Hello,

We hire out lifting equipment to power-line crews, mountain huts and forestry contractors. They keep asking for a cargo multicopter that carries 50 kg up slopes no truck can climb. We would take about 200 a year. Hirers will drop it, land it hard and pack it in a hurry.

Ready to fly, with batteries but no cargo, it should weigh no more than 60 kg. It must hover fully loaded for at least 8 minutes, drawing no more than 21 kW, because our field charging is planned on that. Our chargers serve 14-cell packs of 51.8 V. If any one motor fails, the machine must still come down under control with its load.

It works from clearings, so with everything turning it must stay inside a square of 2.8 m. Between jobs it travels in a van space 1.2 m by 1.5 m and 1.1 m high. Setting it up, packing it and changing batteries must need no tools. It must refuse to start if a hirer hasn't set it up properly.

Loads are slung underneath. The pilot must be able to release them in the air, and a person on the ground by hand. Unloaded, the machine must stand on a 20 degree slope, facing any way, without tipping over. It flies in light rain and dust. Before anyone touches it, the ground crew must be able to make the motors electrically dead by hand, on the machine itself.

Please tell us plainly where a target can't be met.

Regards,
Fleet manager

The designer's answer:

**What has to be lifted**

The brief's 60 kg plus 50 kg of cargo makes 110 kg. My tally of a rugged aluminium machine is nearer 68 kg, an estimate, so I size for 118 kg, or 1,158 N. A hard landing comes after the load is released: at 3 g, 68 × 9.81 × 3 = 2.0 kN, or 500 N a leg.

**Eight rotors on four arms**

Four single rotors of 1,375 mm would fill the 2.8 m square and hover cheaply, but losing one motor loses the machine. Eight single arms fit the square with 785 mm propellers. They have half again the disc area of my choice and would need less power, but hirers would have eight joints to open and lock.

I take four arms, each with one motor facing up and one down, and 900 mm propellers. The rotor axes stand 1,100 mm from the centre, 1,556 mm from arm to arm, so the span is 1,556 + 900 = 2,456 mm.

At 3,800 rpm I estimate 1,960 N from all eight rotors, 1.7 times the weight. If one motor fails, its partner can give about 285 N. With the opposite arm matching that, the other two would give 294 N each, against 490 N available. That would hold the hover, but with nothing spare on the weak arm. So the flight controller asks only 200 N there and opposite, and (1,158 − 400)/2 = 379 N of the others.

**Motor and current**

Thrust goes with speed squared, so hover needs 3,800 × √(1,158/1,960) = 2,920 rpm and 12.9 × 1,158/1,960 = 7.6 N m. The bought stator and magnet ring are rated at 8.3 N m and peak at 13. With 8% in hand on an estimate, their heat in hover must be measured. At 100 rpm/V, 13 N m takes 136 A, within the 160 A controller. A geared motor would be smaller but adds a gearbox to eight places; direct drive has only two 6001 bearings to wear. A disc spring clamps their inner rings with 580 N, more than the 285 N of thrust, so there is no end play either way up.

Two packs of 35 Ah hold 2 × 51.8 × 35 = 3,630 Wh. Packs of 42 Ah would fly longer, but weigh 4.3 kg more and take the hover past 21 kW. Hover takes about 390 A in all. One pack alone can give 15 × 35 = 525 A, so losing a pack doesn't end the flight at once.

**Arms that fold past each other**

The arm is a 50 × 2 mm drawn tube in 6061. Taking 285 N from both motors, the moment where it leaves the hinge sleeve is 570 × 0.58 = 331 N m. On a section modulus of 3,480 mm³ that is 95 MPa, against a yield of about 240. Fatigue at the tube's screw holes and 20 mm lead holes must still be worked out before release. Carbon tube of this size would save about 1 kg over four arms. Aluminium shows its dents, which suits hire.

The hinges of one side stand 601 mm apart, but each rotor axis is 675 mm out from its hinge. With upright pins the folded arms would collide. I roll each hinge by 20 degrees about its arm, so that one arm folds upward and its neighbour downward, and they cross.

At the hinge the moment is 570 × 0.675 = 385 N m. A 10 mm pin and a 10 mm lock bolt, 77 mm apart, carry it in double shear. With the rims of the two halves as fulcrum, the worse one sees about 8 kN, or 51 MPa. Hinge halves are milled from 7075, pins turned from 42CrMo4. The lock bolt turns by hand, twelve turns of M6, and a spring catch holds its head. A sensor looks at its tip, and the motors don't start until all four bolts are home. There is no fold motor; clamped bushes give friction that holds a folded arm.

**The frame, with packs at its ends**

Box beams of 50 × 30 × 2 mm meet in four identical milled corner blocks, each holding two beams, a leg and an arm. Plates of 1.5 mm sheet close the frame above and below. Packs in the middle would take the bay that I need for bus bars, fuses and arm leads. They stand instead in folded, welded 5052 trays outside the crossbeams and lift straight out.

Eight index plungers free the canopy, and two quarter-turn fasteners free each pack's bar.

**Standing on a slope, with a load between the legs**

Even with the centre of mass as high as the arms, 642 mm, legs straight down at 205 mm would tip at atan(205/642) = 17.7 degrees. I lean the hoops out to 320 mm, which gives 26.5 degrees. Each hoop is one bent 28 × 2 mm tube. In the hard landing it bends with 500 × 0.123 = 62 N m, about 85 MPa at the socket's bolt holes.

A crossbar joins the hoops under the centre, so a single central hook would lay its line on it. Two bought release hooks, 530 mm apart, carry a two-leg bridle that passes either side. Each is rated at 100 kg, so one can hold the load alone.

**How 200 a year are made**

Beams and arm tubes are sawn and drilled in jigs. Tees and pod rings come from extrusions, so little is milled. Corner blocks, hinges, hubs and motor plates are milled, with pocket corners that suit a cutter. Motor bases and bells are turned with their seats in one chucking. Plates are laser cut. The canopy is vacuum formed in ASA, with 3 degrees of draft on its skirt. Lamp caps are moulded. Blades, stators, magnets, controller boards, packs, hooks and most electronics are bought.

**Leads through a moving joint**

Each arm takes four power leads, two throttle leads and a lamp lead through the corner block, hinge and tube. Two loose turns of 18 mm radius over 250 mm store 2 × (168.6 − 125) = 87 mm; folding takes an estimated 66. A slit conduit covers the crossing. Each controller has its own 150 A fuse on the bus bars, behind a belly hatch.

**Assembly and service**

The beams and corners are bonded first, then come the bottom plate, hooks and landing gear, then trays, hinge roots and the deck with its bus bars. Arms arrive complete with motors and are pinned on; their leads are screwed down through the open belly. Propellers, packs and canopy come last. The hatch gives access to the fuses on the bus bars.

**Check against the brief**

- 50 kg payload: thrust is 1.7 times the weight, an estimate; to be tested.
- 60 kg empty: missed. I estimate 68 kg, of which the two packs are 21.7; can the buyer accept that?
- 8 minutes loaded: about 60 × 0.8 × 3,630/20,200 = 8.6, using 80% of the charge; to be tested.
- 21 kW: 8 × 7.6 N m × 306 rad/s = 18.6 kW at the shafts, and 20.2 kW from the packs at 92% efficiency. That is only 4% under, so it must be measured. The estimate is for sea level: power goes with 1/√density, so hover passes 21 kW above about 800 m and lasts under 8 minutes above about 1,500 m. How high are the mountain huts? Higher work needs larger propellers or a lighter craft. 42 Ah packs would make it 20.2 × (122.3/118)^1.5 = 21.3 kW.
- 51.8 V, 14-cell packs: met. Off the craft a pack misses the stop button's resistor and would stay off on the charger, so a plug with the same resistor comes in the box for each pack's signal socket.
- One motor out: holds on paper, with 85 N in reserve on that arm. The surviving motors run above their rating, so the pilot must land at once; to be tested.
- 2.8 m square: met, 2.46 m over the propellers. The tail boom that the stop button needs may reach 1,400 − 1,228 = 172 mm past them.
- Van space: about 1.07 × 1.29 × 0.97 m by estimate; to be tested. Webbing straps for the folded arms and blades come in the box and add under 10 mm to any side. The folded tail boom isn't included.
- No tools for set-up, packing or batteries: met; knurled lock bolts, thumb catches, plungers, wing-headed fasteners and plugs all work by hand.
- No start unless set up: missed in part. The four arm locks are checked, but a bolt also goes home with its arm folded, and nothing senses the canopy plungers or battery bars. Sensors for open arms, plungers and the bars' fasteners must block the start.
- Release by pilot or by hand: met, but by hand only with the craft landed and its motors stopped. If one hook sticks, the load hangs 265 mm off centre, 130 N m to trim out. That takes 130/(4 × 0.778) = 42 N an arm, so 332 N of the 490 available.
- 20 degree slope: met, 26.5 degrees sideways and more lengthwise.
- Light rain and dust: to be tested. The canopy is only a hood, open below, so the bare hub board needs a protective coating.
- Dead by hand: missed in part. A stop button at the tail opens both packs' main switches. It lies between the rear propellers, so they must be stopped first by the transmitter. It must move past them, onto a folding tail boom that blocks the start until it is out. A broken lead doesn't stop the craft in flight, but could leave the button dead unnoticed. So each of its contacts has a resistor across it: a pack that doesn't find its resistor won't switch on, and the flight controller starts the motors only with both packs on. A lead that breaks after that, as in a hard landing, isn't found until the next switch-on. The arms' lamps burn while either pack is on, so once the button is pressed the crew must see them go out before touching anything. The button is also tried before each hire.
- Drops, hard landings, hurried packing: 3 g on four legs holds, 85 MPa against about 240. One leg taking it all would see 340 MPa and bend, so its share on a slope must be worked out, and the hoop's wall thickened to suit. Drops aren't worked out yet; packing is to be timed.
- 200 a year: the processes suit it.

**Next steps**

The model that follows has neither the tail boom nor the missing start sensors, nor the straps and the hub board's coating.

1. The tail boom's hinge, latch and leads, the start sensors' seats and leads, and a test of the thrust sharing with one motor stopped. All three hold up release.
2. The packs, tested in a loaded hover, at full thrust and one alone.
3. The buyer's answers on weight and on the huts' height.
4. The arm tubes' fatigue and the hoops' loads in drops and on slopes, worked out before release.

design.py (build123d, millimetres) builds the pieces and their assembly, and ends with product, the parts list, where each made piece names the folder of its shop programs. Its other words: bodies: what moves as one, the first standing still; joins: how the copies of a body hold; joints: a tree, each at 0 in the pose drawn; stops: copies that meet at the end of a range; cables: drawn only; order: each copy with the way it comes from, and how far; show: about six seconds of the product at work; bends: pressed aside as the other moves; limbs: a latch, tab or flap that bends as part of its piece; carries: the load of its use; yearly: how many are made in a year; spec: the ratings, loads, sizes and flows of such a product; drives: what moves each axis; tools: tool points with their payload; balances: it walks, flies, swims or balances. Part 1 of 4:

FILE: design.py
"""Heavy-lift cargo multicopter: four folding arms, eight coaxial rotors, 50 kg payload."""
from collections import namedtuple
from functools import cache
from math import acos, asin, atan2, cos, degrees, hypot, pi, radians, sin, sqrt, tan

from build123d import *

# ---- Layout. The nose is at -x. Frame pieces have z = 0 at the height of the arms.
ARM_Z = 642
ROTOR_R = 1100
# Each arm: name, heading, roll of its hinge, heading of its upper and of its lower propeller
ARMS = [("rear right", 45, 20, 90, 8), ("front right", 135, 200, 45, 140), ("front left", 225, 20, 91, 8), ("rear left", 315, 200, 96, 9)]
PITCH = {3: 0.5, 4: 0.7, 5: 0.8, 6: 1, 8: 1.25, 10: 1.5}
CLEAR = {3: 3.4, 4: 4.5, 5: 5.5, 6: 6.6, 8: 8.2}
BOND, TUBE_BOND = 0.3, 0.4  # room for adhesive and for the tolerance of drawn tube, on the diameter: small tubes, arm tubes
LEAD_IN = 0.5
EDGE_BREAK = 0.3  # chamfer on the cut edges of the frame's plates and the battery trays

# ---- Centre frame
BEAM_W, BEAM_H, BEAM_WALL = 30, 50, 2
SIDE_Y, SIDE_END = 205, 200
CROSS_X, CROSS_END = 265, 185
SHEET = 1.5
SIDE_FACE, CROSS_FACE = SIDE_Y + BEAM_W / 2, CROSS_X + BEAM_W / 2
DECK = BEAM_H / 2 + SHEET
TENON_W, TENON_H = BEAM_W - 2 * BEAM_WALL - 0.5, BEAM_H - 2 * BEAM_WALL - 0.5  # epoxy fills what the box tube's tolerance leaves
SIDE_TENON, CROSS_TENON, TENON_BORE, TENON_BORE_L = 45, 50, 18.5, (70, 52)
CORNER_FACE, CORNER_HALF, CORNER_WALL, CORNER_FLANK = 345, 38, 14, 211
CORNER_SCREW_R, CORNER_SCREW_SIDE, CROSS_SCREW_Y = 338, 27, 170
CABLE_WAY, WINDOW_X = 25, 234
DOWEL, DOWEL_R = (4, 16), 22  # clocks a hinge to its corner
SIDE_SCREWS_X, CROSS_SCREWS_Y, ACCESS_D = (-70, 0, 70), (-70, 70), 10
RIB, RIB_WALL, RIB_END, RIB_SCREWS_Y = 20, 1.5, 188, (-165, -45, 45, 165)
HATCH, HATCH_LAP, HATCH_SCREWS_X, HATCH_SCREW_Y, HATCH_DRAIN = (410, 320), 12, (-140, 0, 140), 60, 4  # the opening in the belly
CARGO_BOLT_Y = 41
HOOK_T, HOOK_FLANGE, HOOK_CASE, HOOK_THROAT = 22, (104, 16), (68, 58), 24
JAW_PIVOT, JAW_T, JAW_H, JAW_OPEN = (-22, -50), 10, 8, 90
CARGO_SPACER, CARGO_WASHER, RIVET_NUT = (10, 6.5, BEAM_H - BEAM_WALL), (18, 6.4, 1.6), (6, 7, 8.5)  # outside, bore or head, length

# ---- Landing gear, heights above the floor, but those of the rails, hangers and latches from the height of the arms
HOOP_D, HOOP_WALL, HOOP_R, HOOP_CORNER_R = 28, 2, 56, 95
LEG_X, LEG_TOP, KNEE_Z, FOOT_X, FOOT_Y = 305, 665, 524, 483, 320
ARCH_BASE_X, ARCH_TOP_X, ARCH_Z = 188, 108, 141
LEG_BORE, LEG_BOSS_R, LEG_FLAT = HOOP_D + BOND, 18, 16.5
SOCKET_H, SOCKET_NOSE, SOCKET_NOSE_W, SOCKET_BOLT_Z = 50, 39, 28, 578
RAIL_D, RAIL_WALL, RAIL_Z, RAIL_END = 22, 1.5, -48, 287
STRUT_D, STRUT_WALL, STRUT_Z = 18, 1.5, 262
TEE_R, TEE_L, TEE_SEAT, TEE_SOCKET, TEE_NECK, TEE_PAD, TEE_SPLIT, CAP_FLAT = 17, 30, 26, 14, 23, 5, 0.4, 16.5
TEE_SPACER = (8, 5.3, HOOP_D)
HANGERS_X, HANGER_W, HANGER_T, HANGER_RING, HANGER_SCREW_X, HANGER_SCREW_Z = (-178, -115, 115, 178), 42, 11, 14, 14, -13
LATCH_W, LATCH_Z, LATCH_FACE, LATCH_PIN_Z = 17, (-7.5, 44), 17, 15
PLUNGER_NOSE, PLUNGER_PIN, PLUNGER_STROKE, PLUNGER_KNOB = 10.5, (4, 16), 6, (15, 7)

# ---- Battery trays
TRAY_L, TRAY_HALF, TRAY_FLOOR, TRAY_SIDE_TOP = 210, 127, -149.5, 13
TRAY_NOTCH, TRAY_NOTCH_Z = 7, (-123, -83)
TRAY_FLANGE_L, TRAY_FLANGE_Y, TRAY_NUT_Y, TRAY_TIES_X, TRAY_TIE_L = 125, 152, 140, (15, 38), 50
TRAY_BOLT_Y, TRAY_BOLT_Z, TRAY_BACK = 142, 13, 3
VENT, VENT_PITCH, VENT_COLUMNS, VENT_ROWS, VENT_FIRST = 7, 13.5, 13, 8, (24.5, -133)
TRAY_WINDOW = (42, 106)  # cooling air for the pack
TRAY_DRAIN, TRAY_WINDOW_PITCH = (150, 42), 58
BATTERY, BATTERY_HANDLE_X = (195, 245, 169), 38  # 3 mm from each wall of its tray
LEAD_BLOCK_X, LEAD_BLOCK_W, LEAD_BLOCK_H, POLES_X = (-93, -55), 24, 20, (-65, -83)  # minus and plus leave the pack on its centre line
TRAY_PAD, TRAY_PAD_Z = (14, 140, 4), -65  # squeezed by a quarter
BAR_X, BAR_W, BAR_H, BAR_T, PAD_T = 103, 30, 15, 2, 6  # the pad is squeezed by a third
FASTENER_D, FASTENER_CUP, FASTENER_PIN, RECEPTACLE = 5, (10, 14, 6), (2.5, 9.6), (12, 15, 1.5)  # cup and receptacle: seat, flange, height

# ---- Canopy, heights above the floor
CANOPY_WALL, CANOPY_RIM_Z = 2, 620
CANOPY_DRAFT = 3  # the skirt leans in so that it leaves the tool
CANOPY_PLAN, CANOPY_PLAN_R = [(328, 230), (415, 208), (502, 164), (531, 120)], 60
# Roof rows: x, crown z, shoulder y and z, crease y and z
CANOPY_PEAK = (-155, 844, 100, 825, 224, 733)
CANOPY_NOSE = [(-538, 684, 70, 683, 150, 681), (-490, 718, 77, 712, 166, 686), (-420, 767, 86, 757, 204, 664), (-330, 808, 94, 792, 227, 662), (-262, 828, 98, 808, 226, 697), CANOPY_PEAK]
CANOPY_TAIL = [CANOPY_PEAK, (48, 829, 100, 806, 226, 699), (175, 809, 98, 785, 227, 675), (330, 772, 92, 747, 227, 666), (460, 722, 80, 703, 182, 691), (538, 686, 70, 684, 150, 682)]
CANOPY_FLANK = [(0, 0), (0.25, 0.36), (0.6, 0.72), (1, 1), (1.35, 1.21)]  # shares of the way out and down, from shoulder to crease
CREASE_R = 8
ARM_NOTCH_X, ARM_NOTCH_Z = (205, 330), 676
SKIRT_STEP_X, SKIRT_Z = 85, (668, 638)
EAR_W, EAR_Z = 16, 649
TRIM_R = 7.5  # the router leaves the notches' corners round
BUTTON_D, BUTTON_X, BUTTON_Z, BUTTON_GUARD, BUTTON_NOTCH = 16, 474, 635, (21, 13), 24
BRACKET, BRACKET_T, BRACKET_INSET, BRACKET_SCREWS = (28, 25, 30), 2, 11, [(-8, 17), (8, 17)]
SEAL_T, SEAL_W, SEAL_LIP = 4.5, 12, 2  # the rim squeezes it by a third

# ---- Arm hinge, x = 0 where its halves meet; the arm folds toward +y
HINGE_R, HINGE_W, HINGE_H, HINGE_CHAMFER = 425, 64, 60, 7
FOLD = 125
PIN_D, PIN_Y, LOCK_Y, KNUCKLE_R, FORK, FORK_DEPTH = 10, 37, -40, 10, 32, 11
STOP_Y, PIN_HEAD, PIN_FLATS = 45, (16, 3.5), 13
FORK_PLAY, PIN_SLEEVE, PIN_SLEEVE_FLANGE = 0.3, (14, 14.5), (26, 1.5)
SLEEVE_DOWEL, SLEEVE_DOWEL_R, SLEEVE_DOWEL_DEPTH, SLEEVE_NOTCH = (4, 10), 11.5, 8, 4.3  # keeps the pin sleeve from turning with the arm
ROOT_L, ROOT_CUP, ROOT_FLOOR, ROOT_BOLT_R, ROOT_SPIGOT = HINGE_R - CORNER_FACE, (54, 52, 12), 12, 21.5, (30, 3)
ROOT_EYE_X, ROOT_EYE_D = -48, 5
SLEEVE_BLOCK, SLEEVE_CHAMFER_L, SLEEVE_L, COLLAR_D, TUBE_SEAT = 45, 20, 95, 56, 10
BUSH_D, BUSH_L, BUSH_FLANGE = 12, 12, (18, 1)
LOCK_D, LOCK_HEAD, LOCK_SEAT, LOCK_CONE, LOCK_TIP, LOCK_INSERT, LOCK_BUTTON = 10, (26, 13), 12, 7, (6, 4), 8, (7, 4, 4)  # tip: thread, and how far it stands out
SENSOR, SENSOR_GAP, SENSOR_SCREW_X = (23, 8, 7), 1, -21
DISC_SPRING = (18, 8.4, 2, 2.3)  # DIN 6796 for M8: outside, bore, thickness, height as fitted (2.6 free)
CATCH_T, CATCH_R, CATCH_W, CATCH_GAP, CATCH_SCREWS = 0.8, 4, 22, 0.5, [(-16, -24), (-16, -12)]
CATCH_WINDOW_W, CATCH_WINDOW_Z = 13.6, (HINGE_H / 2 + 3.5, HINGE_H / 2 + LOCK_HEAD[1] + 0.3)  # its sides press 0.5 into the bolt's knurl
CATCH_KNEE_Z, CATCH_TAB, CATCH_TAB_ANGLE = CATCH_WINDOW_Z[1] + 6, 9, 30

# ---- Arm and motor pod, x = 0 on the rotor axis
TUBE_D, TUBE_WALL = 50, 2
LINER_L, LINER_BORE, LINER_SCREWS, LINER_BAND, LINER_MOUTH, SLEEVE_WAY = 40, 35, (14, 30), 36, 43, 40
RING_L, RING_X, RING_RAIL_W, RING_RAIL_Z, RING_BOLT_Z = 44, (-8, 40), 20, 36.5, 31.5
SLOT_W, SLOT_START, SLOT_CHAMFER = RING_RAIL_W + 0.1, RING_X[0] - RING_L / 2 - 4, 2
TUBE_START, TUBE_END, POD_START = HINGE_R + TUBE_SEAT, ROTOR_R + 55, ROTOR_R + RING_X[0] - RING_L / 2
POD_END = RING_X[1] + RING_L / 2
SEAT_Z, SEAT_W, LIP_Z, LIP_Y, SHELF_Z, ESC_Z = 39, 56, 19, 21.5, 27, 31
ESC_X, ESC_W, ESC_H, ESC_WALL, ESC_ROOM = (-200, -65), 50, 30, 2.5, (18, 27)
FIN_X, FIN_TOP, FIN_DEPTH, FIN_GAP, FIN_PITCH, FIN_GAPS, FIN_CUTS_X, FIN_NOSE_R, ESC_CHAMFER = -135, 28, 9, 5.5, 9, 5, (-78, -90), 6, 2
ESC_SCREWS = [(x, y) for x in (ESC_X[0] + 5, ESC_X[1] - 5) for y in (-20, 20)]
ESC_BOARD_Z, ESC_BOSSES, POTTING_Z = 11, [(x, y) for x in (-125, -87) for y in (-12.5, 12.5)], 8
GROOVER_D, CASE_GROOVES_X, CASE_GROOVE_Z, CASE_GROOVE_DEPTH = 20, [(-182, -176), (-138, -132)], (5, 8), 1
PLATE_GROOVE_X, PLATE_GROOVE_Z, PLATE_GROOVE_DEPTH = (3, 29), (22, 26), 2
PLATE_POCKETS_X, SHELF_WINDOW_X, SHELF_WINDOW_W, PILOT = [(-52, -26), (-1, 10), (25, 33)], (-160, -80), 30, (27.9, 18, 2)  # pilot: outside, bore, height
GROMMET_X, GROMMET_D, GROMMET_BORE, PHASE_WAY = -176, 18, 14, 20
SHELF_PAD, SHELF_PAD_X = (12, 12, 3), -193.5  # pressed between the tube and the tail of a controller's shelf
CAP_R, CAP_H, CAP_WALL, CAP_RIBS, CAP_SCREW_Z, LAMP_D = 24, 18, 2, 8, 31, 16

# ---- Motor, z = 0 on its seat
MOTOR_SCREW_R, BASE_R, BASE_HUB_R, BASE_HOLE_R, BASE_HOLE_D = 25, 52, 32, 25.5, 10
BASE_VENT_R, BASE_VENT_D, BASE_FLANGE_T = 45, 16, 2
BASE_NOTCHES, BASE_NOTCH_R = 4, 46  # ways for the phase wires, and the centres of their round ends
STATOR_BORE, STATOR_D, STATOR_Z, STACK = 40, 104, 10, 20
SHAFT_D, BEARING_D, BEARING_W, BEARING_Z, BASE_H = 12, 28, 8, (4, 29), 37
MAGNET_D, MAGNET_Z = 114, (9, STATOR_Z + STACK + 3)
SHAFT_SPRING = (25, 12.2, 0.7, 1)  # DIN 2093 C 25: outside, bore, thickness, height as fitted (1.6 free), which gives 580 N
BELL_D, BELL_Z, BELL_ROOF, BELL_BOSS_D, BELL_TOP = 118, (2.5, 42.5), 40.5, 36, 51
BELL_VENTS, BELL_VENT_Z, BELL_VENT_H, BELL_VENT_D, BELL_VENT_DEPTH = 18, 34.5, 5, 20, 4
SPIGOT_D, SPIGOT_H, HUB_SCREW_R = 16, 3, 13

# ---- Propeller, z = 0 on the bell's boss
PIVOT_R, HUB_R, HUB_END_R, HUB_UNDER, HUB_DECK, HUB_BLOCK, HUB_PLATE_T = 48, 21, 11, 5, 5, 32.5, 3
BLADE_ROOT_R, BLADE_ROOT_L, BLADE_ROOT_T = 15, 22, 7
WASHER_T, WAVE_GAP, PIVOT_D = 1, 0.9, 12
WAVE_SPRING = (19.5, 12.5, 0.3)  # 1.5 high when free; in its gap it presses with 95 N, for 0.35 N m of friction
HUB_TOP = HUB_DECK + WAVE_GAP + BLADE_ROOT_T + WASHER_T
BLADE_EDGE = 0.5
BLADE_SECTIONS = 65
BLADE_CAMBER, LOWER_PITCH = 0.05, 1  # a lower blade works in the upper one's wash, and is one degree steeper
# Blade rows: span from the pivot, width to the straight and to the swept edge, pitch angle, thickness, rise, and how far the flat neck has become an aerofoil
BLADE = [(20, 14.6, 14.6, 0, 6.6, 0, 0), (27, 15, 19, 0, 6.2, 0, 0), (45, 16, 38, 9, 5.2, 0, 0.5), (70, 17, 56, 15, 4.6, 0, 1), (105, 18, 57, 15, 4.3, 0.3, 1),
         (200, 16, 48, 13, 4, 1.2, 1), (300, 13, 35, 11, 3, 1.9, 1), (375, 9, 22, 9.5, 2.1, 2.4, 1), (402, 6, 13, 8.5, 1.6, 2.6, 1)]

# ---- Electrics in the bay under the deck
BUS_Y, BUS_W, BUS_T, BUS_END, INSULATOR_X, INSULATOR = 70, 16, 6, 205, 100, (18, 25)
BUS_BATTERY_X, BUS_OWN_X, BUS_FAR_X, BUS_CONVERTER_X = 195, (170, 150), (65, 45), 25  # terminals for a pack, the arm on the bar's own side, the far arm and a converter
FUSE_PITCH, FUSE_W, FUSE_T, FUSE_POST = 30, 12, 1, (14, INSULATOR[1] + BUS_T)  # MIDI fuses
POWER_SOCKET, POWER_SOCKET_EAR, PLUG_BODY, PLUG_PIN = (24, 8), 18, (22, 28), (14, 14)  # diameter and height
SIGNAL_HOLE, CONVERTER_HOLE, BELLY_HOLE_X, DECK_GROMMET = (105, 150), (40, -110), 233, (25, 20)

# ---- Electrics on the deck and under the trays
BOARD, BOARD_X, BOARD_HOLES, STANDOFF = (110, 84, 1.6), -135, (100, 74), 10
# Plugs of the hub board, on the board
PLUGS = {"rear right": (13, 35), "front right": (-13, 35), "front left": (-13, -35), "rear left": (13, -35),
         "rear right lock": (33, 35), "front right lock": (-33, 35), "front left lock": (-33, -35), "rear left lock": (33, -35),
         "throttles": (48, 12), "flight controller": (48, -12), "radio": (31, -23), "radar": (-33, 23), "rear hook": (31, 23), "front hook": (-33, -23), "supply": (-48, 0)}
# Cased units: centre, size
UNITS = {"Converter": ((110, 0), (80, 56, 22)), "Backup converter": ((110, -112), (50, 30, 14)), "Radio": ((-57, -120), (64, 50, 20)), "Satellite receiver": ((-57, 120), (60, 44, 16))}
TRAY_UNIT_X, TRAY_UNIT = 188, (60, 36, 12)  # the radar under the front tray, the radio's antenna under the rear one
UNIT_EAR, CONTROLLER, DAMPER, ANTENNA, ANTENNA_AT = 5, (76, 54, 20), (14, 6), (44, 18), (240, 125)
CLIP_AT, CLIP_Z, CLINCH_HOLE = (120, 178), 8, {3: 4.2, 5: 6.4}

X, Y, Z = Vector(1, 0, 0), Vector(0, 1, 0), Vector(0, 0, 1)
BOTH = (1, -1)
LOW = (Align.CENTER, Align.CENTER, Align.MIN)

# =====================================================================  Features that many pieces share
Drilling = namedtuple("Drilling", "at along d depth tap blind sink ream", defaults=(False, False, 0, False))
"""A hole from the point at. tap: d is a thread; blind: it ends in the metal, and a thread's core goes on for three pitches; sink: countersink diameter."""


def drill(holes):
    for h in holes:
        with Locations(Plane(h.at, z_dir=-Vector(h.along))):
            down = (Align.CENTER, Align.CENTER, Align.MAX)
            Cylinder(h.d / 2, h.depth, align=down, mode=Mode.SUBTRACT)
            if h.blind and h.tap:
                Cylinder((h.d - PITCH[h.d]) / 2, h.depth + 3 * PITCH[h.d], align=down, mode=Mode.SUBTRACT)
            if h.sink:
                Cone(h.d / 2, h.sink / 2, (h.sink - h.d) / 2, align=down, mode=Mode.SUBTRACT)


def seat_bore(at, along, d, depth):
    """A bore with a lead-in for what is pushed into it."""
    return Drilling(at, along, d, depth, sink=d + 2 * LEAD_IN)


def polar(r, angle):
    return r * cos(radians(angle)), r * sin(radians(angle))


def square(r, turn=45):
    """Four places on a bolt circle."""
    return [polar(r, turn + 90 * k) for k in range(4)]


def diagonal(r, side):
    """The point r along the first arm and side to its left."""
    return (r - side) / sqrt(2), (r + side) / sqrt(2)


def tangent(centre, r, point, side):
    """Where a line from point touches a circle."""
    dx, dy = point[0] - centre[0], point[1] - centre[1]
    x, y = polar(r, degrees(atan2(dy, dx) + side * acos(r / hypot(dx, dy))))
    return centre[0] + x, centre[1] + y


def near(sketch, *points):
    return [sketch.vertices().sort_by_distance((*p, 0))[0] for p in points]


def outline(*points, mode=Mode.ADD):
    """A polygon, whichever way round its points go."""
    area = sum(a[0] * b[1] - a[1] * b[0] for a, b in zip(points, points[1:] + points[:1]))
    return Polygon(*(points if area > 0 else points[::-1]), align=None, mode=mode)


def span(x, y, mode=Mode.ADD):
    """A rectangle between two x and two y."""
    return outline((x[0], y[0]), (x[1], y[0]), (x[1], y[1]), (x[0], y[1]), mode=mode)


def block(x, y, z, mode=Mode.ADD):
    """A box between two x, two y and two z."""
    with Locations((sum(x) / 2, sum(y) / 2, sum(z) / 2)):
        Box(abs(x[1] - x[0]), abs(y[1] - y[0]), abs(z[1] - z[0]), mode=mode)


def across(width):
    return -width / 2, width / 2


def side_grooves(runs, side, z, depth):
    """Grooves in both flanks, at y = side and -side, as a disc cutter leaves them; runs: from which x to which it travels."""
    with BuildSketch(Plane.XY.offset(z[0]), mode=Mode.PRIVATE) as grooves:
        for x0, x1 in runs:
            with Locations(*(((x0 + x1) / 2, s * (side + GROOVER_D / 2 - depth)) for s in BOTH)):
                SlotCenterToCenter(x1 - x0, GROOVER_D)
    extrude(grooves.sketch, amount=z[1] - z[0], mode=Mode.SUBTRACT)


def quartered(points):
    """The outline whose first quarter is given, from +x round to +y."""
    half = points + [(-x, y) for x, y in reversed(points)]
    return half + [(-x, -y) for x, y in half]


def turned(profile):
    """A solid of revolution about z from (radius, z) points."""
    with BuildPart() as body:
        with BuildSketch(Plane.XZ):
            outline(*profile)
        revolve(axis=Axis.Z)
    return body.part


def ring(outside, bore, z0, z1):
    return turned([(bore / 2, z0), (outside / 2, z0), (outside / 2, z1), (bore / 2, z1)])


def round_tube(d, wall, length, holes=()):
    """Along x, about its middle."""
    with BuildPart() as tube:
        with BuildSketch(Plane.YZ):
            Circle(d / 2)
            Circle(d / 2 - wall, mode=Mode.SUBTRACT)
        extrude(amount=length / 2, both=True)
        drill(holes)
    return tube.part


def smooth(rows, count):
    """Rows at even steps, on curves that pass through the given ones without overshoot."""
    rates = [[(v - u) / (b[0] - a[0]) for u, v in zip(a, b)] for a, b in zip(rows, rows[1:])]
    slopes = [rates[0], *([2 * p * q / (p + q) if p * q > 0 else 0 for p, q in zip(a, b)] for a, b in zip(rates, rates[1:])), rates[-1]]
    out = []
    for i in range(count):
        x = rows[0][0] + (rows[-1][0] - rows[0][0]) * i / (count - 1)
        k = sum(row[0] < x for row in rows[1:-1])
        h = rows[k + 1][0] - rows[k][0]
        t = (x - rows[k][0]) / h
        out.append([(1 + 2 * t) * (1 - t) ** 2 * a + t * (1 - t) ** 2 * h * p + t * t * (3 - 2 * t) * b + t * t * (t - 1) * h * q
                    for a, b, p, q in zip(rows[k], rows[k + 1], slopes[k], slopes[k + 1])])
    return out


# =====================================================================  Centre frame
SIDE_SCREW_X = HANGERS_X[-1]
CORNER_SCREWS = [(SIDE_SCREW_X, SIDE_Y), (CROSS_X, CROSS_SCREW_Y), *(diagonal(CORNER_SCREW_R, s * CORNER_SCREW_SIDE) for s in BOTH)]
# The outer hangers are screwed through the corner blocks' tenons; the inner ones from inside the beam, through access holes.
TENON_SCREWS_X, WALL_SCREWS_X = ([x + s * HANGER_SCREW_X for x in places for s in BOTH] for places in (HANGERS_X[::3], HANGERS_X[1:3]))


def down_through_beam(x, d):
    return Drilling((x, 0, BEAM_H / 2), -Z, d, BEAM_H)


def across_beam(x, z):
    return Drilling((x, -BEAM_W / 2, z), Y, CLEAR[5], BEAM_W)


def rivet_nut_seats(places, faces=BOTH, high=BEAM_H):
    return [Drilling((x, 0, s * high / 2), -s * Z, RIVET_NUT[0], BEAM_WALL, sink=RIVET_NUT[1]) for x in places for s in faces]


SIDE_RIVET_SEATS, CROSS_RIVET_SEATS, RIB_RIVET_SEATS = rivet_nut_seats(SIDE_SCREWS_X), rivet_nut_seats(CROSS_SCREWS_Y), rivet_nut_seats(RIB_SCREWS_Y, [1], RIB)
SIDE_BEAM_HOLES = [*(down_through_beam(s * SIDE_SCREW_X, CLEAR[5]) for s in BOTH), *SIDE_RIVET_SEATS,
                   *(across_beam(x, HANGER_SCREW_Z) for x in TENON_SCREWS_X + WALL_SCREWS_X), *(Drilling((x, -BEAM_W / 2, HANGER_SCREW_Z), Y, ACCESS_D, BEAM_WALL) for x in WALL_SCREWS_X)]
# The cargo bolts clamp through spacers, which drop in from above; their washers lie on the beam, clear of the top plate.
CARGO_BOLT_HOLES = [hole for s in BOTH for hole in (down_through_beam(s * CARGO_BOLT_Y, CLEAR[6]), Drilling((s * CARGO_BOLT_Y, 0, BEAM_H / 2), -Z, CARGO_SPACER[0] + 0.2, BEAM_WALL))]
CROSS_BEAM_HOLES = [*(down_through_beam(s * CROSS_SCREW_Y, CLEAR[5]) for s in BOTH), *CROSS_RIVET_SEATS, *CARGO_BOLT_HOLES,
                    *(across_beam(s * TRAY_BOLT_Y, t * TRAY_BOLT_Z) for s in BOTH for t in BOTH)]


def beam(end, holes, w=BEAM_W, h=BEAM_H, wall=BEAM_WALL):
    with BuildPart() as tube:
        with BuildSketch(Plane.YZ):
            RectangleRounded(w, h, wall)
            Rectangle(w - 2 * wall, h - 2 * wall, mode=Mode.SUBTRACT)
        extrude(amount=end, both=True)
        drill(holes)
    return tube.part


def make_side_beam():
    return beam(SIDE_END, SIDE_BEAM_HOLES)


def make_cross_beam():
    return beam(CROSS_END, CROSS_BEAM_HOLES)


def make_deck_rib():
    """Stiffens the deck under the flight controller."""
    return beam(RIB_END, RIB_RIVET_SEATS, RIB, RIB, RIB_WALL)


OUTWARD = Vector(1, 1, 0).normalized()
CORNER_EDGE = [diagonal(CORNER_FACE, -CORNER_HALF), diagonal(CORNER_FACE, CORNER_HALF)]
CORNER_EDGE.append((CORNER_FLANK, CORNER_EDGE[1][1] - CORNER_EDGE[1][0] + CORNER_FLANK))
CORNER_PLATE_HOLES = [Drilling((x, y, s * h / 2), -s * Z, 5, 16.5, tap=True, blind=True) for (x, y), h in zip(CORNER_SCREWS, (TENON_H, TENON_H, BEAM_H, BEAM_H)) for s in BOTH]
CORNER_BORES = [seat_bore((*diagonal(CORNER_FACE, 0), 0), -OUTWARD, ROOT_SPIGOT[0], ROOT_SPIGOT[1] + 0.5), Drilling((*diagonal(CORNER_FACE, 0), 0), -OUTWARD, CABLE_WAY, CORNER_WALL + 1)]
CORNER_ROOT_HOLES = [Drilling((*diagonal(CORNER_FACE, side), z), -OUTWARD, 6, CORNER_WALL + 1, tap=True) for side, z in square(ROOT_BOLT_R)]
CORNER_DOWEL_HOLE = Drilling((*diagonal(CORNER_FACE, -DOWEL_R), 0), -OUTWARD, DOWEL[0] - 0.02, CORNER_WALL + 1, ream=True)
CORNER_JIG_HOLES = [Drilling((WINDOW_X, SIDE_Y - TENON_W / 2, 0), Y, CABLE_WAY, 7, sink=CABLE_WAY + 2),
                    Drilling((SIDE_END - SIDE_TENON, SIDE_Y, 0), X, TENON_BORE, TENON_BORE_L[0]),
                    Drilling((CROSS_X, CROSS_END - CROSS_TENON, 0), Y, TENON_BORE, TENON_BORE_L[1], blind=True),
                    Drilling((LEG_X + LEG_FLAT, SIDE_Y, 0), -X, CLEAR[6], 6),
                    Drilling((LEG_X - LEG_BORE / 2 + 0.5, SIDE_Y, 0), -X, 6, 17, tap=True, blind=True),
                    *(Drilling((x, SIDE_Y - TENON_W / 2, s * HANGER_SCREW_Z), Y, CLEAR[5], TENON_W) for x in TENON_SCREWS_X[-2:] for s in BOTH),
                    *(Drilling((CROSS_X - TENON_W / 2, TRAY_BOLT_Y, s * TRAY_BOLT_Z), X, CLEAR[5], TENON_W) for s in BOTH)]


def make_corner_block():
    """Joins two beams, a leg and an arm. It is the same either way up, so one piece serves all four corners."""
    inner, outer = SIDE_Y - TENON_W / 2, SIDE_Y + TENON_W / 2
    fore, aft = CROSS_X - TENON_W / 2, CROSS_X + TENON_W / 2
    side_tip, cross_tip = SIDE_END - SIDE_TENON, CROSS_END - CROSS_TENON
    face_foot = diagonal(CORNER_FACE, -CORNER_HALF - 4)
    room_x, room_y, room_sum = CORNER_FLANK + 6, inner + 5, (CORNER_FACE - CORNER_WALL) * sqrt(2)
    with BuildPart() as corner:
        with BuildSketch() as plan:
            outline((side_tip, inner), (fore, inner), (fore, cross_tip), (aft, cross_tip), (aft, inner), (LEG_X, inner), (LEG_X, face_foot[1]),
                    face_foot, *CORNER_EDGE[1:], (CORNER_FLANK, outer), (side_tip, outer))
            with Locations((LEG_X, SIDE_Y)):
                Circle(LEG_BOSS_R)
            span((LEG_X + LEG_FLAT, LEG_X + LEG_BOSS_R + 1), (inner, outer), Mode.SUBTRACT)
            fillet(near(plan, (fore, inner), (aft, inner), face_foot, (CORNER_FLANK, outer), (LEG_X - 12, inner), (LEG_X - 15, face_foot[1])), 5.5)
            chamfer(near(plan, (side_tip, inner), (side_tip, outer), (fore, cross_tip), (aft, cross_tip)), 1)
        extrude(amount=BEAM_H / 2, both=True)
        for s in BOTH:
            step = (s * TENON_H / 2, s * BEAM_H)
            block((side_tip, SIDE_END), (inner, outer), step, Mode.SUBTRACT)
            block((fore, aft), (cross_tip, CROSS_END), step, Mode.SUBTRACT)
        with BuildSketch() as room:
            outline((room_x, room_y), (room_sum - room_y, room_y), (room_x, room_sum - room_x))
            fillet(room.vertices(), 3.5)
            with Locations((LEG_X, SIDE_Y)):
                Circle(LEG_BORE / 2)
        extrude(amount=BEAM_H, both=True, mode=Mode.SUBTRACT)
        drill(CORNER_BORES + CORNER_PLATE_HOLES + CORNER_ROOT_HOLES + [CORNER_DOWEL_HOLE] + CORNER_JIG_HOLES)
    return corner.part


def four_ways(points):
    return [(s * x, t * y) for x, y in points for s in BOTH for t in BOTH]


def button_seat():
    """The foot of the stop button's bracket, on the bottom plate behind the canopy's tail; y points inward."""
    (x0, y0), (x1, y1) = CANOPY_PLAN[1:3]
    inward = Vector(y1 - y0, x1 - x0, 0).normalized()
    rim = Vector(BUTTON_X, -y0 - (y1 - y0) * (BUTTON_X - x0) / (x1 - x0), -BEAM_H / 2)
    return Plane(rim + inward * BRACKET_INSET, x_dir=inward.cross(Z), z_dir=Z)


TRAY_X = CROSS_FACE + TRAY_BACK
PLATE_M5 = four_ways(CORNER_SCREWS)
PLATE_M4 = [(x, s * SIDE_Y) for x in SIDE_SCREWS_X for s in BOTH] + [(s * CROSS_X, y) for y in CROSS_SCREWS_Y for s in BOTH]
RIB_SCREWS = [(0, y) for y in RIB_SCREWS_Y]
TIE_SCREWS = four_ways([(TRAY_X + x, TRAY_NUT_Y) for x in TRAY_TIES_X])
CARGO_BOLTS = four_ways([(CROSS_X, CARGO_BOLT_Y)])
BELLY_GROMMETS = [(s * BELLY_HOLE_X, 0) for s in BOTH]
DECK_GROMMETS = four_ways([SIGNAL_HOLE]) + BELLY_GROMMETS + [CONVERTER_HOLE]
INSULATORS, POWER_SOCKETS = four_ways([(INSULATOR_X, BUS_Y)]), four_ways([(BUS_BATTERY_X, BUS_Y)])
BUS_TERMINALS = [s * x for x in (*BUS_OWN_X, *BUS_FAR_X, BUS_CONVERTER_X) for s in BOTH]
# The plus bar lies at +y. A fuse leads from each of its terminals to a post: outward for the arms on that side, inward for the rest.
FUSE_POSTS = [(x, BUS_Y + FUSE_PITCH * (1 if abs(x) in BUS_OWN_X else -1)) for x in BUS_TERMINALS]
STANDOFFS = [(BOARD_X + x, y) for x, y in four_ways([(BOARD_HOLES[0] / 2, BOARD_HOLES[1] / 2)])]
SOCKET_SCREWS = [(x + s * POWER_SOCKET_EAR, y) for x, y in POWER_SOCKETS for s in BOTH]
UNIT_SCREWS = [(x + s * (size[0] / 2 + UNIT_EAR), y) for (x, y), size in UNITS.values() for s in BOTH]
HATCH_SCREWS = four_ways([((HATCH[0] + HATCH_LAP) / 2, HATCH_SCREW_Y)]) + [(x, s * (HATCH[1] + HATCH_LAP) / 2) for x in HATCH_SCREWS_X for s in BOTH]
BUTTON_SCREWS = [tuple(button_seat().from_local_coords(p))[:2] for p in BRACKET_SCREWS]
TOP_PLATE_HOLES = [Drilling((*p, SHEET), -Z, CLINCH_HOLE[3], SHEET) for p in SOCKET_SCREWS + UNIT_SCREWS + STANDOFFS]
BOTTOM_PLATE_HOLES = [Drilling((*p, SHEET), -Z, CLINCH_HOLE[3], SHEET) for p in HATCH_SCREWS + BUTTON_SCREWS]


def pierce(*rounds):
    """Round holes in a sketch: pairs of places and a diameter."""
    for places, d in rounds:
        with Locations(*places):
            Circle(d / 2, mode=Mode.SUBTRACT)


def cut_from_sheet(sketch, thickness, holes=()):
    with BuildPart() as plate:
        extrude(sketch, amount=thickness)
        drill(holes)
    return plate.part


def top_plate_blank():
    """Four tongues tie the flanges of the battery trays back to the frame, so that the trays' ears aren't bent."""
    tongue = [(CROSS_FACE, TRAY_HALF + 1), (TRAY_X + TRAY_TIE_L, TRAY_HALF + 1), (TRAY_X + TRAY_TIE_L, TRAY_FLANGE_Y), (CROSS_FACE, TRAY_FLANGE_Y)]
    with BuildSketch() as blank:
        outline(*quartered([*tongue, (CROSS_FACE, CORNER_FACE * sqrt(2) - CROSS_FACE), *CORNER_EDGE[1:], (CORNER_FLANK, SIDE_FACE)]))
        fillet(blank.vertices(), 4)
        pierce((PLATE_M5 + INSULATORS + FUSE_POSTS + TIE_SCREWS, CLEAR[5]), (PLATE_M4 + RIB_SCREWS, CLEAR[4]), (CARGO_BOLTS, CARGO_WASHER[0] + 2),
               (DECK_GROMMETS, DECK_GROMMET[0]), (POWER_SOCKETS, POWER_SOCKET[0] + 1))
    return blank.sketch


def make_top_plate():
    return cut_from_sheet(top_plate_blank(), SHEET, TOP_PLATE_HOLES)


def bottom_plate_blank():
    """Its ends reach round the battery trays and carry the canopy's rim. The bay is wired through the opening in its middle."""
    with BuildSketch() as blank:
        add(canopy_plan(-SEAL_LIP))
        Rectangle(2 * ARM_NOTCH_X[1] - 4, 1000, mode=Mode.SUBTRACT)
        outline(*quartered([(ARM_NOTCH_X[1], SIDE_FACE + 8), (LEG_X - 20, SIDE_FACE + 8), *CORNER_EDGE, (CORNER_FLANK, SIDE_FACE)]))
        for s in BOTH:
            span((s * (CROSS_FACE - 0.5), s * (CROSS_FACE + TRAY_BACK + TRAY_L + 1)), across(2 * TRAY_HALF + 2), Mode.SUBTRACT)
        RectangleRounded(*HATCH, 20, mode=Mode.SUBTRACT)
        pierce((PLATE_M5, CLEAR[5]), (PLATE_M4, CLEAR[4]), (CARGO_BOLTS, CLEAR[6]), (BELLY_GROMMETS, DECK_GROMMET[0]), (four_ways([(LEG_X, SIDE_Y)]), HOOP_D + 1))
    return blank.sketch


def make_bottom_plate():
    return cut_from_sheet(bottom_plate_blank(), SHEET, BOTTOM_PLATE_HOLES)


def belly_hatch_blank():
    """Shuts the bus bars, fuses and arm leads in."""
    with BuildSketch() as blank:
        RectangleRounded(HATCH[0] + 2 * HATCH_LAP, HATCH[1] + 2 * HATCH_LAP, 20 + HATCH_LAP)
        pierce((HATCH_SCREWS, CLEAR[3] + 0.6), (four_ways([(HATCH[0] / 2 - 20, HATCH[1] / 2 - 20)]) + [(0, 0)], HATCH_DRAIN))
    return blank.sketch


def make_belly_hatch():
    return cut_from_sheet(belly_hatch_blank(), SHEET)


# =====================================================================  Landing gear
def hoop_point(x, z):
    """Below the knees the hoop lies in a plane that leans outward."""
    return Vector(x, SIDE_Y + (FOOT_Y - SIDE_Y) * max(KNEE_Z - z, 0) / (KNEE_Z - HOOP_D / 2), z)


HOOP_HALF = [(LEG_X, LEG_TOP, 0), (LEG_X, KNEE_Z, HOOP_R), (FOOT_X, HOOP_D / 2, HOOP_CORNER_R), (ARCH_BASE_X, HOOP_D / 2, HOOP_R), (ARCH_TOP_X, ARCH_Z, HOOP_R)]
HOOP_CORNERS = [(hoop_point(x, z), r) for x, z, r in HOOP_HALF] + [(hoop_point(-x, z), r) for x, z, r in reversed(HOOP_HALF)]
LEG_WAY = (HOOP_CORNERS[1][0] - HOOP_CORNERS[2][0]).normalized()
STRUT_AT = HOOP_CORNERS[2][0] + LEG_WAY * ((STRUT_Z - HOOP_D / 2) / LEG_WAY.Z)
TEE_SLANT = -degrees(asin(LEG_WAY.Y))


def tee_plane(at, along):
    """z along the hoop, x toward the other hoop."""
    return Plane(at, x_dir=(along * along.Y - Y).normalized(), z_dir=along)


TEE_PLANES = [tee_plane(hoop_point(0, ARCH_Z), X), *(tee_plane((s * STRUT_AT.X, STRUT_AT.Y, STRUT_Z), Vector(s * LEG_WAY.X, LEG_WAY.Y, LEG_WAY.Z)) for s in BOTH)]
CROSSBAR_L, STRUT_L = (2 * (p.origin + p.x_dir * TEE_SEAT).Y for p in TEE_PLANES[:2])
HOOP_HOLES = [*(Drilling((s * (LEG_X + HOOP_D / 2), SIDE_Y, ARM_Z), -s * X, CLEAR[6], HOOP_D) for s in BOTH),
              *(Drilling((s * LEG_X, SIDE_Y + HOOP_D / 2, SOCKET_BOLT_Z), -Y, CLEAR[5], HOOP_D) for s in BOTH),
              *(Drilling(p.origin - p.x_dir * HOOP_D / 2, p.x_dir, TEE_SPACER[0] + 0.1, HOOP_D) for p in TEE_PLANES)]


def bends(corners):
    """For each corner of a path: where its bend starts, its middle, where it ends, and the ways in and out."""
    out = []
    for (a, _), (b, r), (c, _) in zip(corners, corners[1:], corners[2:]):
        before, after = (b - a).normalized(), (c - b).normalized()
        half = radians(before.get_angle(after)) / 2
        out.append((b - before * r * tan(half), b + (after - before).normalized() * r * (1 / cos(half) - 1), b + after * r * tan(half), before, after))
    return out


def make_hoop():
    with BuildPart() as hoop:
        with BuildLine() as path:
            last = HOOP_CORNERS[0][0]
            for start, middle, end, _, _ in bends(HOOP_CORNERS):
                Line(last, start)
                ThreePointArc(start, middle, end)
                last = end
            Line(last, HOOP_CORNERS[-1][0])
        with BuildSketch(Plane(HOOP_CORNERS[0][0], z_dir=-Z)):
            Circle(HOOP_D / 2)
            Circle(HOOP_D / 2 - HOOP_WALL, mode=Mode.SUBTRACT)
        sweep(path=path.wire())
        drill(HOOP_HOLES)
    return hoop.part


def make_crossbar():
    return round_tube(STRUT_D, STRUT_WALL, CROSSBAR_L)


def make_strut():
    return round_tube(STRUT_D, STRUT_WALL, STRUT_L)


def make_rail():
    return round_tube(RAIL_D, RAIL_WALL, 2 * RAIL_END)


TEE_HOLES = [Drilling((HOOP_D / 2 - 0.5, 0, 0), X, 5, TEE_SEAT - HOOP_D / 2 + 2, tap=True)]
TEE_CAP_HOLES = [Drilling((-CAP_FLAT, 0, 0), X, CLEAR[5], 4)]


def tee_bore(slant):
    out = X.rotate(Axis.Y, -slant)
    return seat_bore(X * TEE_SEAT + out * TEE_SOCKET, -out, STRUT_D + BOND, TEE_SOCKET)


def saddle_bore():
    """Fits the hoop, with a flat on either side for the spacer through which the bolt clamps. The halves close by 0.2 before they meet it."""
    Circle(HOOP_D / 2, mode=Mode.SUBTRACT)
    Rectangle(TEE_SPACER[2] + 0.2, TEE_SPACER[0] + 1, mode=Mode.SUBTRACT)


def tee_section():
    """An extrusion, with a web from which the socket is milled."""
    web = TEE_NECK / 2 + 1
    x, y = tangent((0, 0), TEE_R, (TEE_SEAT, web), 1)
    with BuildSketch() as section:
        Circle(TEE_R)
        outline((x, y), (x, -y), (TEE_SEAT, -web), (TEE_SEAT, web))
        span((TEE_SEAT, TEE_SEAT + TEE_SOCKET + 3), across(2 * web))
        saddle_bore()
        span((-TEE_R, TEE_SPLIT), across(2 * TEE_R), Mode.SUBTRACT)
    return section.sketch


def tee(slant):
    """A saddle on the hoop with a socket for a cross tube."""
    seat = Plane((TEE_SEAT, 0, 0), x_dir=Y, z_dir=-tee_bore(slant).along)
    with BuildPart() as body:
        extrude(tee_section(), amount=TEE_L / 2, both=True)
        split(bisect_by=seat.offset(-TEE_PAD), keep=Keep.BOTTOM)
        with BuildSketch(seat.offset(-TEE_PAD)):
            Circle(TEE_NECK / 2)
        extrude(amount=TEE_PAD + TEE_SOCKET)
        drill([tee_bore(slant), *TEE_HOLES])
    return body.part


def make_crossbar_tee():
    return tee(0)


def make_strut_tee():
    return tee(TEE_SLANT)


def tee_cap_section():
    with BuildSketch() as section:
        Circle(TEE_R)
        saddle_bore()
        span((-CAP_FLAT, -TEE_SPLIT), across(2 * TEE_R + 1), Mode.INTERSECT)
    return section.sketch


def make_tee_cap():
    with BuildPart() as cap:
        extrude(tee_cap_section(), amount=TEE_L / 2, both=True)
        drill(TEE_CAP_HOLES)
    return cap.part


SOCKET_LEG_BORE = seat_bore((0, 0, -DECK - SOCKET_H), Z, LEG_BORE, SOCKET_H)
SOCKET_RAIL_BORE = seat_bore((-SOCKET_NOSE, 0, RAIL_Z), X, RAIL_D + BOND, SOCKET_NOSE - LEG_X + RAIL_END)
SOCKET_HOLES = [Drilling((0, LEG_FLAT, SOCKET_BOLT_Z - ARM_Z), -Y, CLEAR[5], 2 * LEG_FLAT)]


def make_leg_socket():
    with BuildPart() as socket:
        with BuildSketch(Plane.XY.offset(-DECK)):
            Circle(LEG_BOSS_R)
            Rectangle(2 * LEG_BOSS_R + 1, 2 * LEG_FLAT, mode=Mode.INTERSECT)
        extrude(amount=-SOCKET_H)
        with BuildSketch(Plane.XY.offset(-DECK)):
            x, y = tangent((0, 0), LEG_FLAT, (-SOCKET_NOSE, SOCKET_NOSE_W / 2), -1)
            outline((x, y), (x, -y), (-SOCKET_NOSE, -SOCKET_NOSE_W / 2), (-SOCKET_NOSE, SOCKET_NOSE_W / 2))
        extrude(amount=RAIL_Z + DECK - SOCKET_NOSE_W / 2)
        drill([SOCKET_LEG_BORE, SOCKET_RAIL_BORE, *SOCKET_HOLES])
    return socket.part


def skirt(z, wall=0):
    """How far the canopy's side stands from the side beam's face."""
    return CANOPY_PLAN[0][1] - SIDE_FACE - wall - (ARM_Z + z - CANOPY_RIM_Z) * tan(radians(CANOPY_DRAFT))


HANGER_BORE = seat_bore((HANGER_W / 2, -BEAM_W / 2, RAIL_Z), -X, RAIL_D + BOND, HANGER_W)
HANGER_HOLES = [*(Drilling((s * HANGER_SCREW_X, 0, HANGER_SCREW_Z), Y, 5, HANGER_T, tap=True) for s in BOTH), Drilling((0, 0, LATCH_PIN_Z), Y, CLEAR[PLUNGER_PIN[0]], 7)]
LATCH_HOLES = [Drilling((0, LATCH_FACE, LATCH_PIN_Z), -Y, 8, 10, tap=True)]


def make_hanger():
    """Hangs the rail under the side beam, whose face is y = 0, and takes the pin of a canopy latch."""
    rail, ledge, roof, knee = (-BEAM_W / 2, RAIL_Z), LATCH_Z[0], -DECK - 3.5, (6, -43)
    with BuildPart() as hanger:
        with BuildSketch(Plane.YZ) as side:
            with Locations(rail):
                Circle(HANGER_RING)
            outline((0, DECK), (skirt(DECK, CANOPY_WALL), DECK), (skirt(ledge, CANOPY_WALL), ledge), (HANGER_T, ledge), (HANGER_T, -BEAM_H / 2),
                    tangent(rail, HANGER_RING, (HANGER_T, -BEAM_H / 2), -1), rail, tangent(rail, HANGER_RING, (rail[0], roof), 1), (rail[0], roof), (0, roof))
            fillet(near(side, (0, roof), (skirt(ledge, CANOPY_WALL), ledge)), 3.2)
        extrude(amount=HANGER_W / 2, both=True)
        with BuildSketch(Plane.YZ):
            outline((HANGER_T, ledge), (LATCH_FACE, ledge), knee, tangent(rail, HANGER_RING, knee, -1), rail, (HANGER_T / 2, roof))
        extrude(amount=LATCH_W / 2, both=True)
        drill([HANGER_BORE, *HANGER_HOLES])
    return hanger.part


def make_canopy_latch():
    """Bonded to the canopy's skirt, through which the nose of its plunger passes. It stands on the hanger's rib, where the pin finds its hole."""
    with BuildPart() as latch:
        with BuildSketch(Plane.YZ) as side:
            foot, top = LATCH_Z
            outline((skirt(foot), foot), (LATCH_FACE, foot), (LATCH_FACE, top), (skirt(top), top))
            chamfer(near(side, (LATCH_FACE, top)), 3)
            chamfer(near(side, (skirt(foot), foot)), 1.5)
        extrude(amount=LATCH_W / 2, both=True)
        drill(LATCH_HOLES)
    return latch.part


# =====================================================================  Battery trays, x = 0 at the inner wall
TRAY_TOP = BEAM_H / 2
TRAY_OUTER_WALL = TRAY_L - TRAY_NOTCH - SHEET - 0.5
TRAY_NUTS = [(x, s * TRAY_NUT_Y) for x in TRAY_TIES_X for s in BOTH]
RECEPTACLES = [(BAR_X, s * TRAY_NUT_Y) for s in BOTH]
TRAY_STUDS = [(TRAY_UNIT_X, s * (TRAY_UNIT[0] / 2 + UNIT_EAR)) for s in BOTH]
TRAY_VENTS = [(VENT_FIRST[0] + i * VENT_PITCH, VENT_FIRST[1] + j * VENT_PITCH) for j in range(VENT_ROWS) for i in range(VENT_COLUMNS)]
TRAY_HOLES = [*(Drilling((*p, TRAY_TOP), -Z, CLINCH_HOLE[5], SHEET) for p in TRAY_NUTS), *(Drilling((*p, TRAY_TOP), -Z, RECEPTACLE[0], SHEET) for p in RECEPTACLES),
              *(Drilling((*p, TRAY_FLOOR), Z, 3, SHEET) for p in TRAY_STUDS)]


def tray_drains():
    with BuildSketch() as drains:
        with Locations((TRAY_OUTER_WALL / 2, 0)), GridLocations(0, TRAY_WINDOW_PITCH, 1, 4):
            RectangleRounded(*TRAY_DRAIN, 8)
    return drains.sketch


def make_battery_tray():
    """Its flanges are welded to the ears of the inner wall and screwed to the top plate."""
    with BuildPart() as tray:
        with BuildSketch(Plane.YZ) as section:
            outline((0, TRAY_FLOOR), (TRAY_HALF, TRAY_FLOOR), (TRAY_HALF, TRAY_TOP - SHEET), (TRAY_FLANGE_Y, TRAY_TOP - SHEET), (TRAY_FLANGE_Y, TRAY_TOP),
                    (TRAY_HALF - SHEET, TRAY_TOP), (TRAY_HALF - SHEET, TRAY_FLOOR + SHEET), (0, TRAY_FLOOR + SHEET))
            fillet(near(section, (TRAY_HALF, TRAY_FLOOR), (TRAY_HALF - SHEET, TRAY_TOP)), 2 * SHEET)
            fillet(near(section, (TRAY_HALF - SHEET - 1, TRAY_FLOOR + SHEET + 1), (TRAY_HALF + 1, TRAY_TOP - SHEET - 1)), SHEET)
            mirror(about=Plane.YZ)
        extrude(amount=TRAY_L)
        with BuildSketch(Plane.XZ):
            span((TRAY_FLANGE_L, TRAY_L), (TRAY_SIDE_TOP, TRAY_TOP))
            span((TRAY_L - TRAY_NOTCH, TRAY_L), TRAY_NOTCH_Z)
            with Locations(*TRAY_VENTS):
                Rectangle(VENT, VENT)
        extrude(amount=TRAY_FLANGE_Y, both=True, mode=Mode.SUBTRACT)
        extrude(Plane.XY.offset(TRAY_FLOOR) * tray_drains(), amount=SHEET, mode=Mode.SUBTRACT)
        drill(TRAY_HOLES)
    return tray.part

def tray_windows():
    with Locations((0, TRAY_FLOOR / 2 - 10)), GridLocations(TRAY_WINDOW_PITCH, 0, 4, 1):
        RectangleRounded(*TRAY_WINDOW, 8, mode=Mode.SUBTRACT)


def tray_inner_wall_blank():
    with BuildSketch() as blank:
        span(across(2 * TRAY_HALF), (TRAY_FLOOR, TRAY_TOP))
        span(across(2 * TRAY_FLANGE_Y), (1 - TRAY_TOP, TRAY_TOP))
        fillet(blank.vertices(), 1)
        pierce((four_ways([(TRAY_BOLT_Y, TRAY_BOLT_Z)]), CLEAR[5]))
        tray_windows()
    return blank.sketch


def make_tray_inner_wall():
    return cut_from_sheet(tray_inner_wall_blank(), TRAY_BACK)


def tray_outer_wall_blank():
    with BuildSketch() as blank:
        span(across(2 * (TRAY_HALF - SHEET)), (TRAY_FLOOR + SHEET, TRAY_SIDE_TOP))
        fillet(blank.vertices(), 2 * SHEET)
        tray_windows()
    return blank.sketch


def make_tray_outer_wall():
    return cut_from_sheet(tray_outer_wall_blank(), SHEET)


BAR_HOLES = [Drilling((s * TRAY_NUT_Y, 0, BAR_T), -Z, FASTENER_CUP[0], BAR_T, ream=True) for s in BOTH]


def make_battery_bar():
    """A channel along x, open upward, that presses the pack down through its pad."""
    with BuildPart() as bar:
        with BuildSketch(Plane.YZ):
            span(across(BAR_W), (0, BAR_H))
            span(across(BAR_W - 2 * BAR_T), (BAR_T, BAR_H), Mode.SUBTRACT)
        extrude(amount=TRAY_FLANGE_Y, both=True)
        drill(BAR_HOLES)
    return bar.part


def battery_pad_blank():
    with BuildSketch() as blank:
        RectangleRounded(BAR_W - 2, BATTERY[1] - 20, 4)
    return blank.sketch


def make_battery_pad():
    return cut_from_sheet(battery_pad_blank(), PAD_T)


def tray_pad_blank():
    """One on each wall centres the pack."""
    with BuildSketch() as blank:
        RectangleRounded(*TRAY_PAD[:2], 4)
    return blank.sketch


def make_tray_pad():
    return cut_from_sheet(tray_pad_blank(), TRAY_PAD[2])


# =====================================================================  Canopy
def eased(before, point, after):
    """Takes the edge off a corner in a chain of points."""
    return (before + point * 4 + after) / 6


def roof_line(row):
    """Points across the roof: over the crown, round the shoulders, and down the hollow flanks to beyond the creases."""
    x, crown, sy, sz, cy, cz = row
    top = [Vector(x, sy * k, crown - (crown - sz) * k * k) for k in (0, 0.24, 0.46, 0.65, 0.79, 0.88, 0.93, 0.968)]
    flank = [Vector(x, sy + (cy - sy) * out, sz - (sz - cz) * drop) for k, (out, drop) in enumerate(smooth(CANOPY_FLANK, 55)) if k in (0, 1, 2, 4, 7, 12, 19, 27, 36, 45, 54)]
    half = [*top, eased(top[-1], *flank[:2]), *flank[1:]]
    return [Vector(x, -p.Y, p.Z) for p in half[:0:-1]] + half


def roof(wall):
    """The roof's outer face; with a wall, its inner face."""
    nose, tail = ([roof_line(row) for row in smooth(rows, count)] for rows, count in ((CANOPY_NOSE, 26), (CANOPY_TAIL, 46)))
    grid = [*nose[:-1], list(map(eased, nose[-2], *tail[:2])), *tail[1:]]

    def sunk(i, j):
        along = grid[min(i + 1, len(grid) - 1)][j] - grid[max(i - 1, 0)][j]
        over = grid[i][min(j + 1, len(grid[i]) - 1)] - grid[i][max(j - 1, 0)]
        return grid[i][j] - along.cross(over).normalized() * wall

    return Face.make_surface_from_array_of_points([[sunk(i, j) for j in range(len(line))] for i, line in enumerate(grid)], tol=0.05 if wall else 0.02)


def canopy_plan(inset):
    with BuildSketch() as plan:
        outline(*quartered(CANOPY_PLAN[::-1]))
        fillet(plan.vertices(), CANOPY_PLAN_R)
        if inset:
            offset(amount=-inset)
    return plan.sketch


def canopy_skirt(wall, heights):
    with BuildPart() as skirt_body:
        for z in heights:
            with BuildSketch(Plane.XY.offset(z)):
                add(canopy_plan(wall + (z - CANOPY_RIM_Z) * tan(radians(CANOPY_DRAFT))))
        loft(ruled=True)
    return skirt_body.part


@cache
def canopy_body(wall):
    """The canopy as a solid; with a wall, the room inside it."""
    with BuildPart() as body:
        add(canopy_skirt(wall, (CANOPY_RIM_Z, CANOPY_PEAK[1] + 20)))
        extrude(roof(wall), amount=300, dir=-Z, mode=Mode.INTERSECT)
        fillet(body.faces().sort_by(Axis.Z)[-1].edges(), CREASE_R - wall)
    return body.part


# Each side of the rim is trimmed up to a height from one x to the next: for the arms, along the beams, and round the ears that carry the latches
TRIM_X = [-ARM_NOTCH_X[1], -ARM_NOTCH_X[0], *(x + s * EAR_W / 2 for x in HANGERS_X[:2] for s in (-1, 1)), SKIRT_STEP_X, *ARM_NOTCH_X]
TRIM_Z = [ARM_NOTCH_Z, SKIRT_Z[0], EAR_Z, SKIRT_Z[0], EAR_Z, *SKIRT_Z, ARM_NOTCH_Z]
CANOPY_HOLES = [Drilling((x, s * (SIDE_FACE + skirt(LATCH_PIN_Z) + 0.3), ARM_Z + LATCH_PIN_Z), -s * Y, 8.5, 5) for x in HANGERS_X for s in BOTH]


def canopy_trim():
    """The notches as seen from the side."""
    heights = [CANOPY_RIM_Z - 20, *TRIM_Z, CANOPY_RIM_Z - 20]
    with BuildSketch() as trim:
        outline(*((x, y) for x, *step in zip(TRIM_X, heights, heights[1:]) for y in step))
        fillet(near(trim, *((x, max(step)) for x, *step in zip(TRIM_X, heights, heights[1:]))), TRIM_R)
    return trim.sketch


def make_canopy():
    """The notch for the stop button lets it seat one way round only."""
    (rim, *outside), (mouth, *inside) = (canopy_body(wall).faces().sort_by(Axis.Z) for wall in (0, CANOPY_WALL))
    with BuildPart() as canopy:
        add(Solid(Shell([*outside, *inside, Face(rim.outer_wire(), [mouth.outer_wire()])])))
        extrude(Plane.XZ * canopy_trim(), amount=CANOPY_PLAN[0][1] + 1, both=True, mode=Mode.SUBTRACT)
        with BuildSketch(Plane.XZ), Locations((BUTTON_X, CANOPY_RIM_Z)):
            SlotCenterToCenter(2 * (BUTTON_Z - CANOPY_RIM_Z), BUTTON_NOTCH, rotation=90)
        extrude(amount=CANOPY_PLAN[0][1], mode=Mode.SUBTRACT)
        drill(CANOPY_HOLES)
    return canopy.part


def canopy_seal_blank():
    """Closes the rim at nose and tail. The canopy is a rain hood only: the room under it is open through the trays and the arms' notches."""
    with BuildSketch() as blank:
        add(canopy_plan(-SEAL_LIP))
        add(canopy_plan(SEAL_W - SEAL_LIP), mode=Mode.SUBTRACT)
        span((ARM_NOTCH_X[1] + 2, 1000), across(1000), Mode.INTERSECT)
    return blank.sketch


def make_canopy_seal():
    return cut_from_sheet(canopy_seal_blank(), SEAL_T)


BUTTON_RISE = BUTTON_Z - ARM_Z + BEAM_H / 2
BRACKET_HOLES = [Drilling((0, 0, BUTTON_RISE), Y, BUTTON_D + 0.5, BRACKET_T), *(Drilling((*p, 0), Z, CLEAR[3], BRACKET_T) for p in BRACKET_SCREWS)]


def make_button_bracket():
    """An angle that keeps the stop button on the frame when the canopy comes off."""
    with BuildPart() as bracket:
        with BuildSketch(Plane.YZ):
            span((0, BRACKET[1]), (0, BRACKET_T))
            span((0, BRACKET_T), (0, BRACKET[2]))
        extrude(amount=BRACKET[0] / 2, both=True)
        drill(BRACKET_HOLES)
    return bracket.part


# =====================================================================  Arm hinge
PIN, LOCK = (0, PIN_Y), (0, LOCK_Y)
LUG = (HINGE_H - FORK) / 2
LOCK_FLAT = LOCK_Y - KNUCKLE_R
ROOT_BOLTS = square(ROOT_BOLT_R, 45 - ARMS[0][2])
ROOT_DOWEL = polar(DOWEL_R, 180 - ARMS[0][2])
ROOT_WAY = seat_bore((-ROOT_L - ROOT_SPIGOT[1], 0, 0), X, CABLE_WAY, ROOT_FLOOR + ROOT_SPIGOT[1])
ROOT_BOLT_HOLES = [*(Drilling((-ROOT_L, y, z), X, CLEAR[6], ROOT_FLOOR) for y, z in ROOT_BOLTS), Drilling((-ROOT_L, *ROOT_DOWEL), X, DOWEL[0] + 0.03, ROOT_FLOOR, ream=True)]
ROOT_PIN_HOLES = [Drilling((*PIN, HINGE_H / 2), -Z, PIN_SLEEVE[0], LUG + 3, ream=True), Drilling((*PIN, -FORK / 2), -Z, PIN_D, LUG, ream=True)]
SLEEVE_DOWEL_HOLE = Drilling((-SLEEVE_DOWEL_R, PIN_Y, HINGE_H / 2), -Z, SLEEVE_DOWEL[0] - 0.02, SLEEVE_DOWEL_DEPTH, blind=True, ream=True)
# The lock bolt's plain shank bears in both lugs; its thread runs in a steel insert at the far end of the lower one and carries no flight load.
ROOT_LOCK_HOLE = Drilling((*LOCK, HINGE_H / 2), -Z, LOCK_D, HINGE_H - LOCK_INSERT, blind=True, ream=True)
ROOT_INSERT_HOLE = Drilling((*LOCK, -HINGE_H / 2), Z, 10, LOCK_INSERT + 1, tap=True, blind=True)
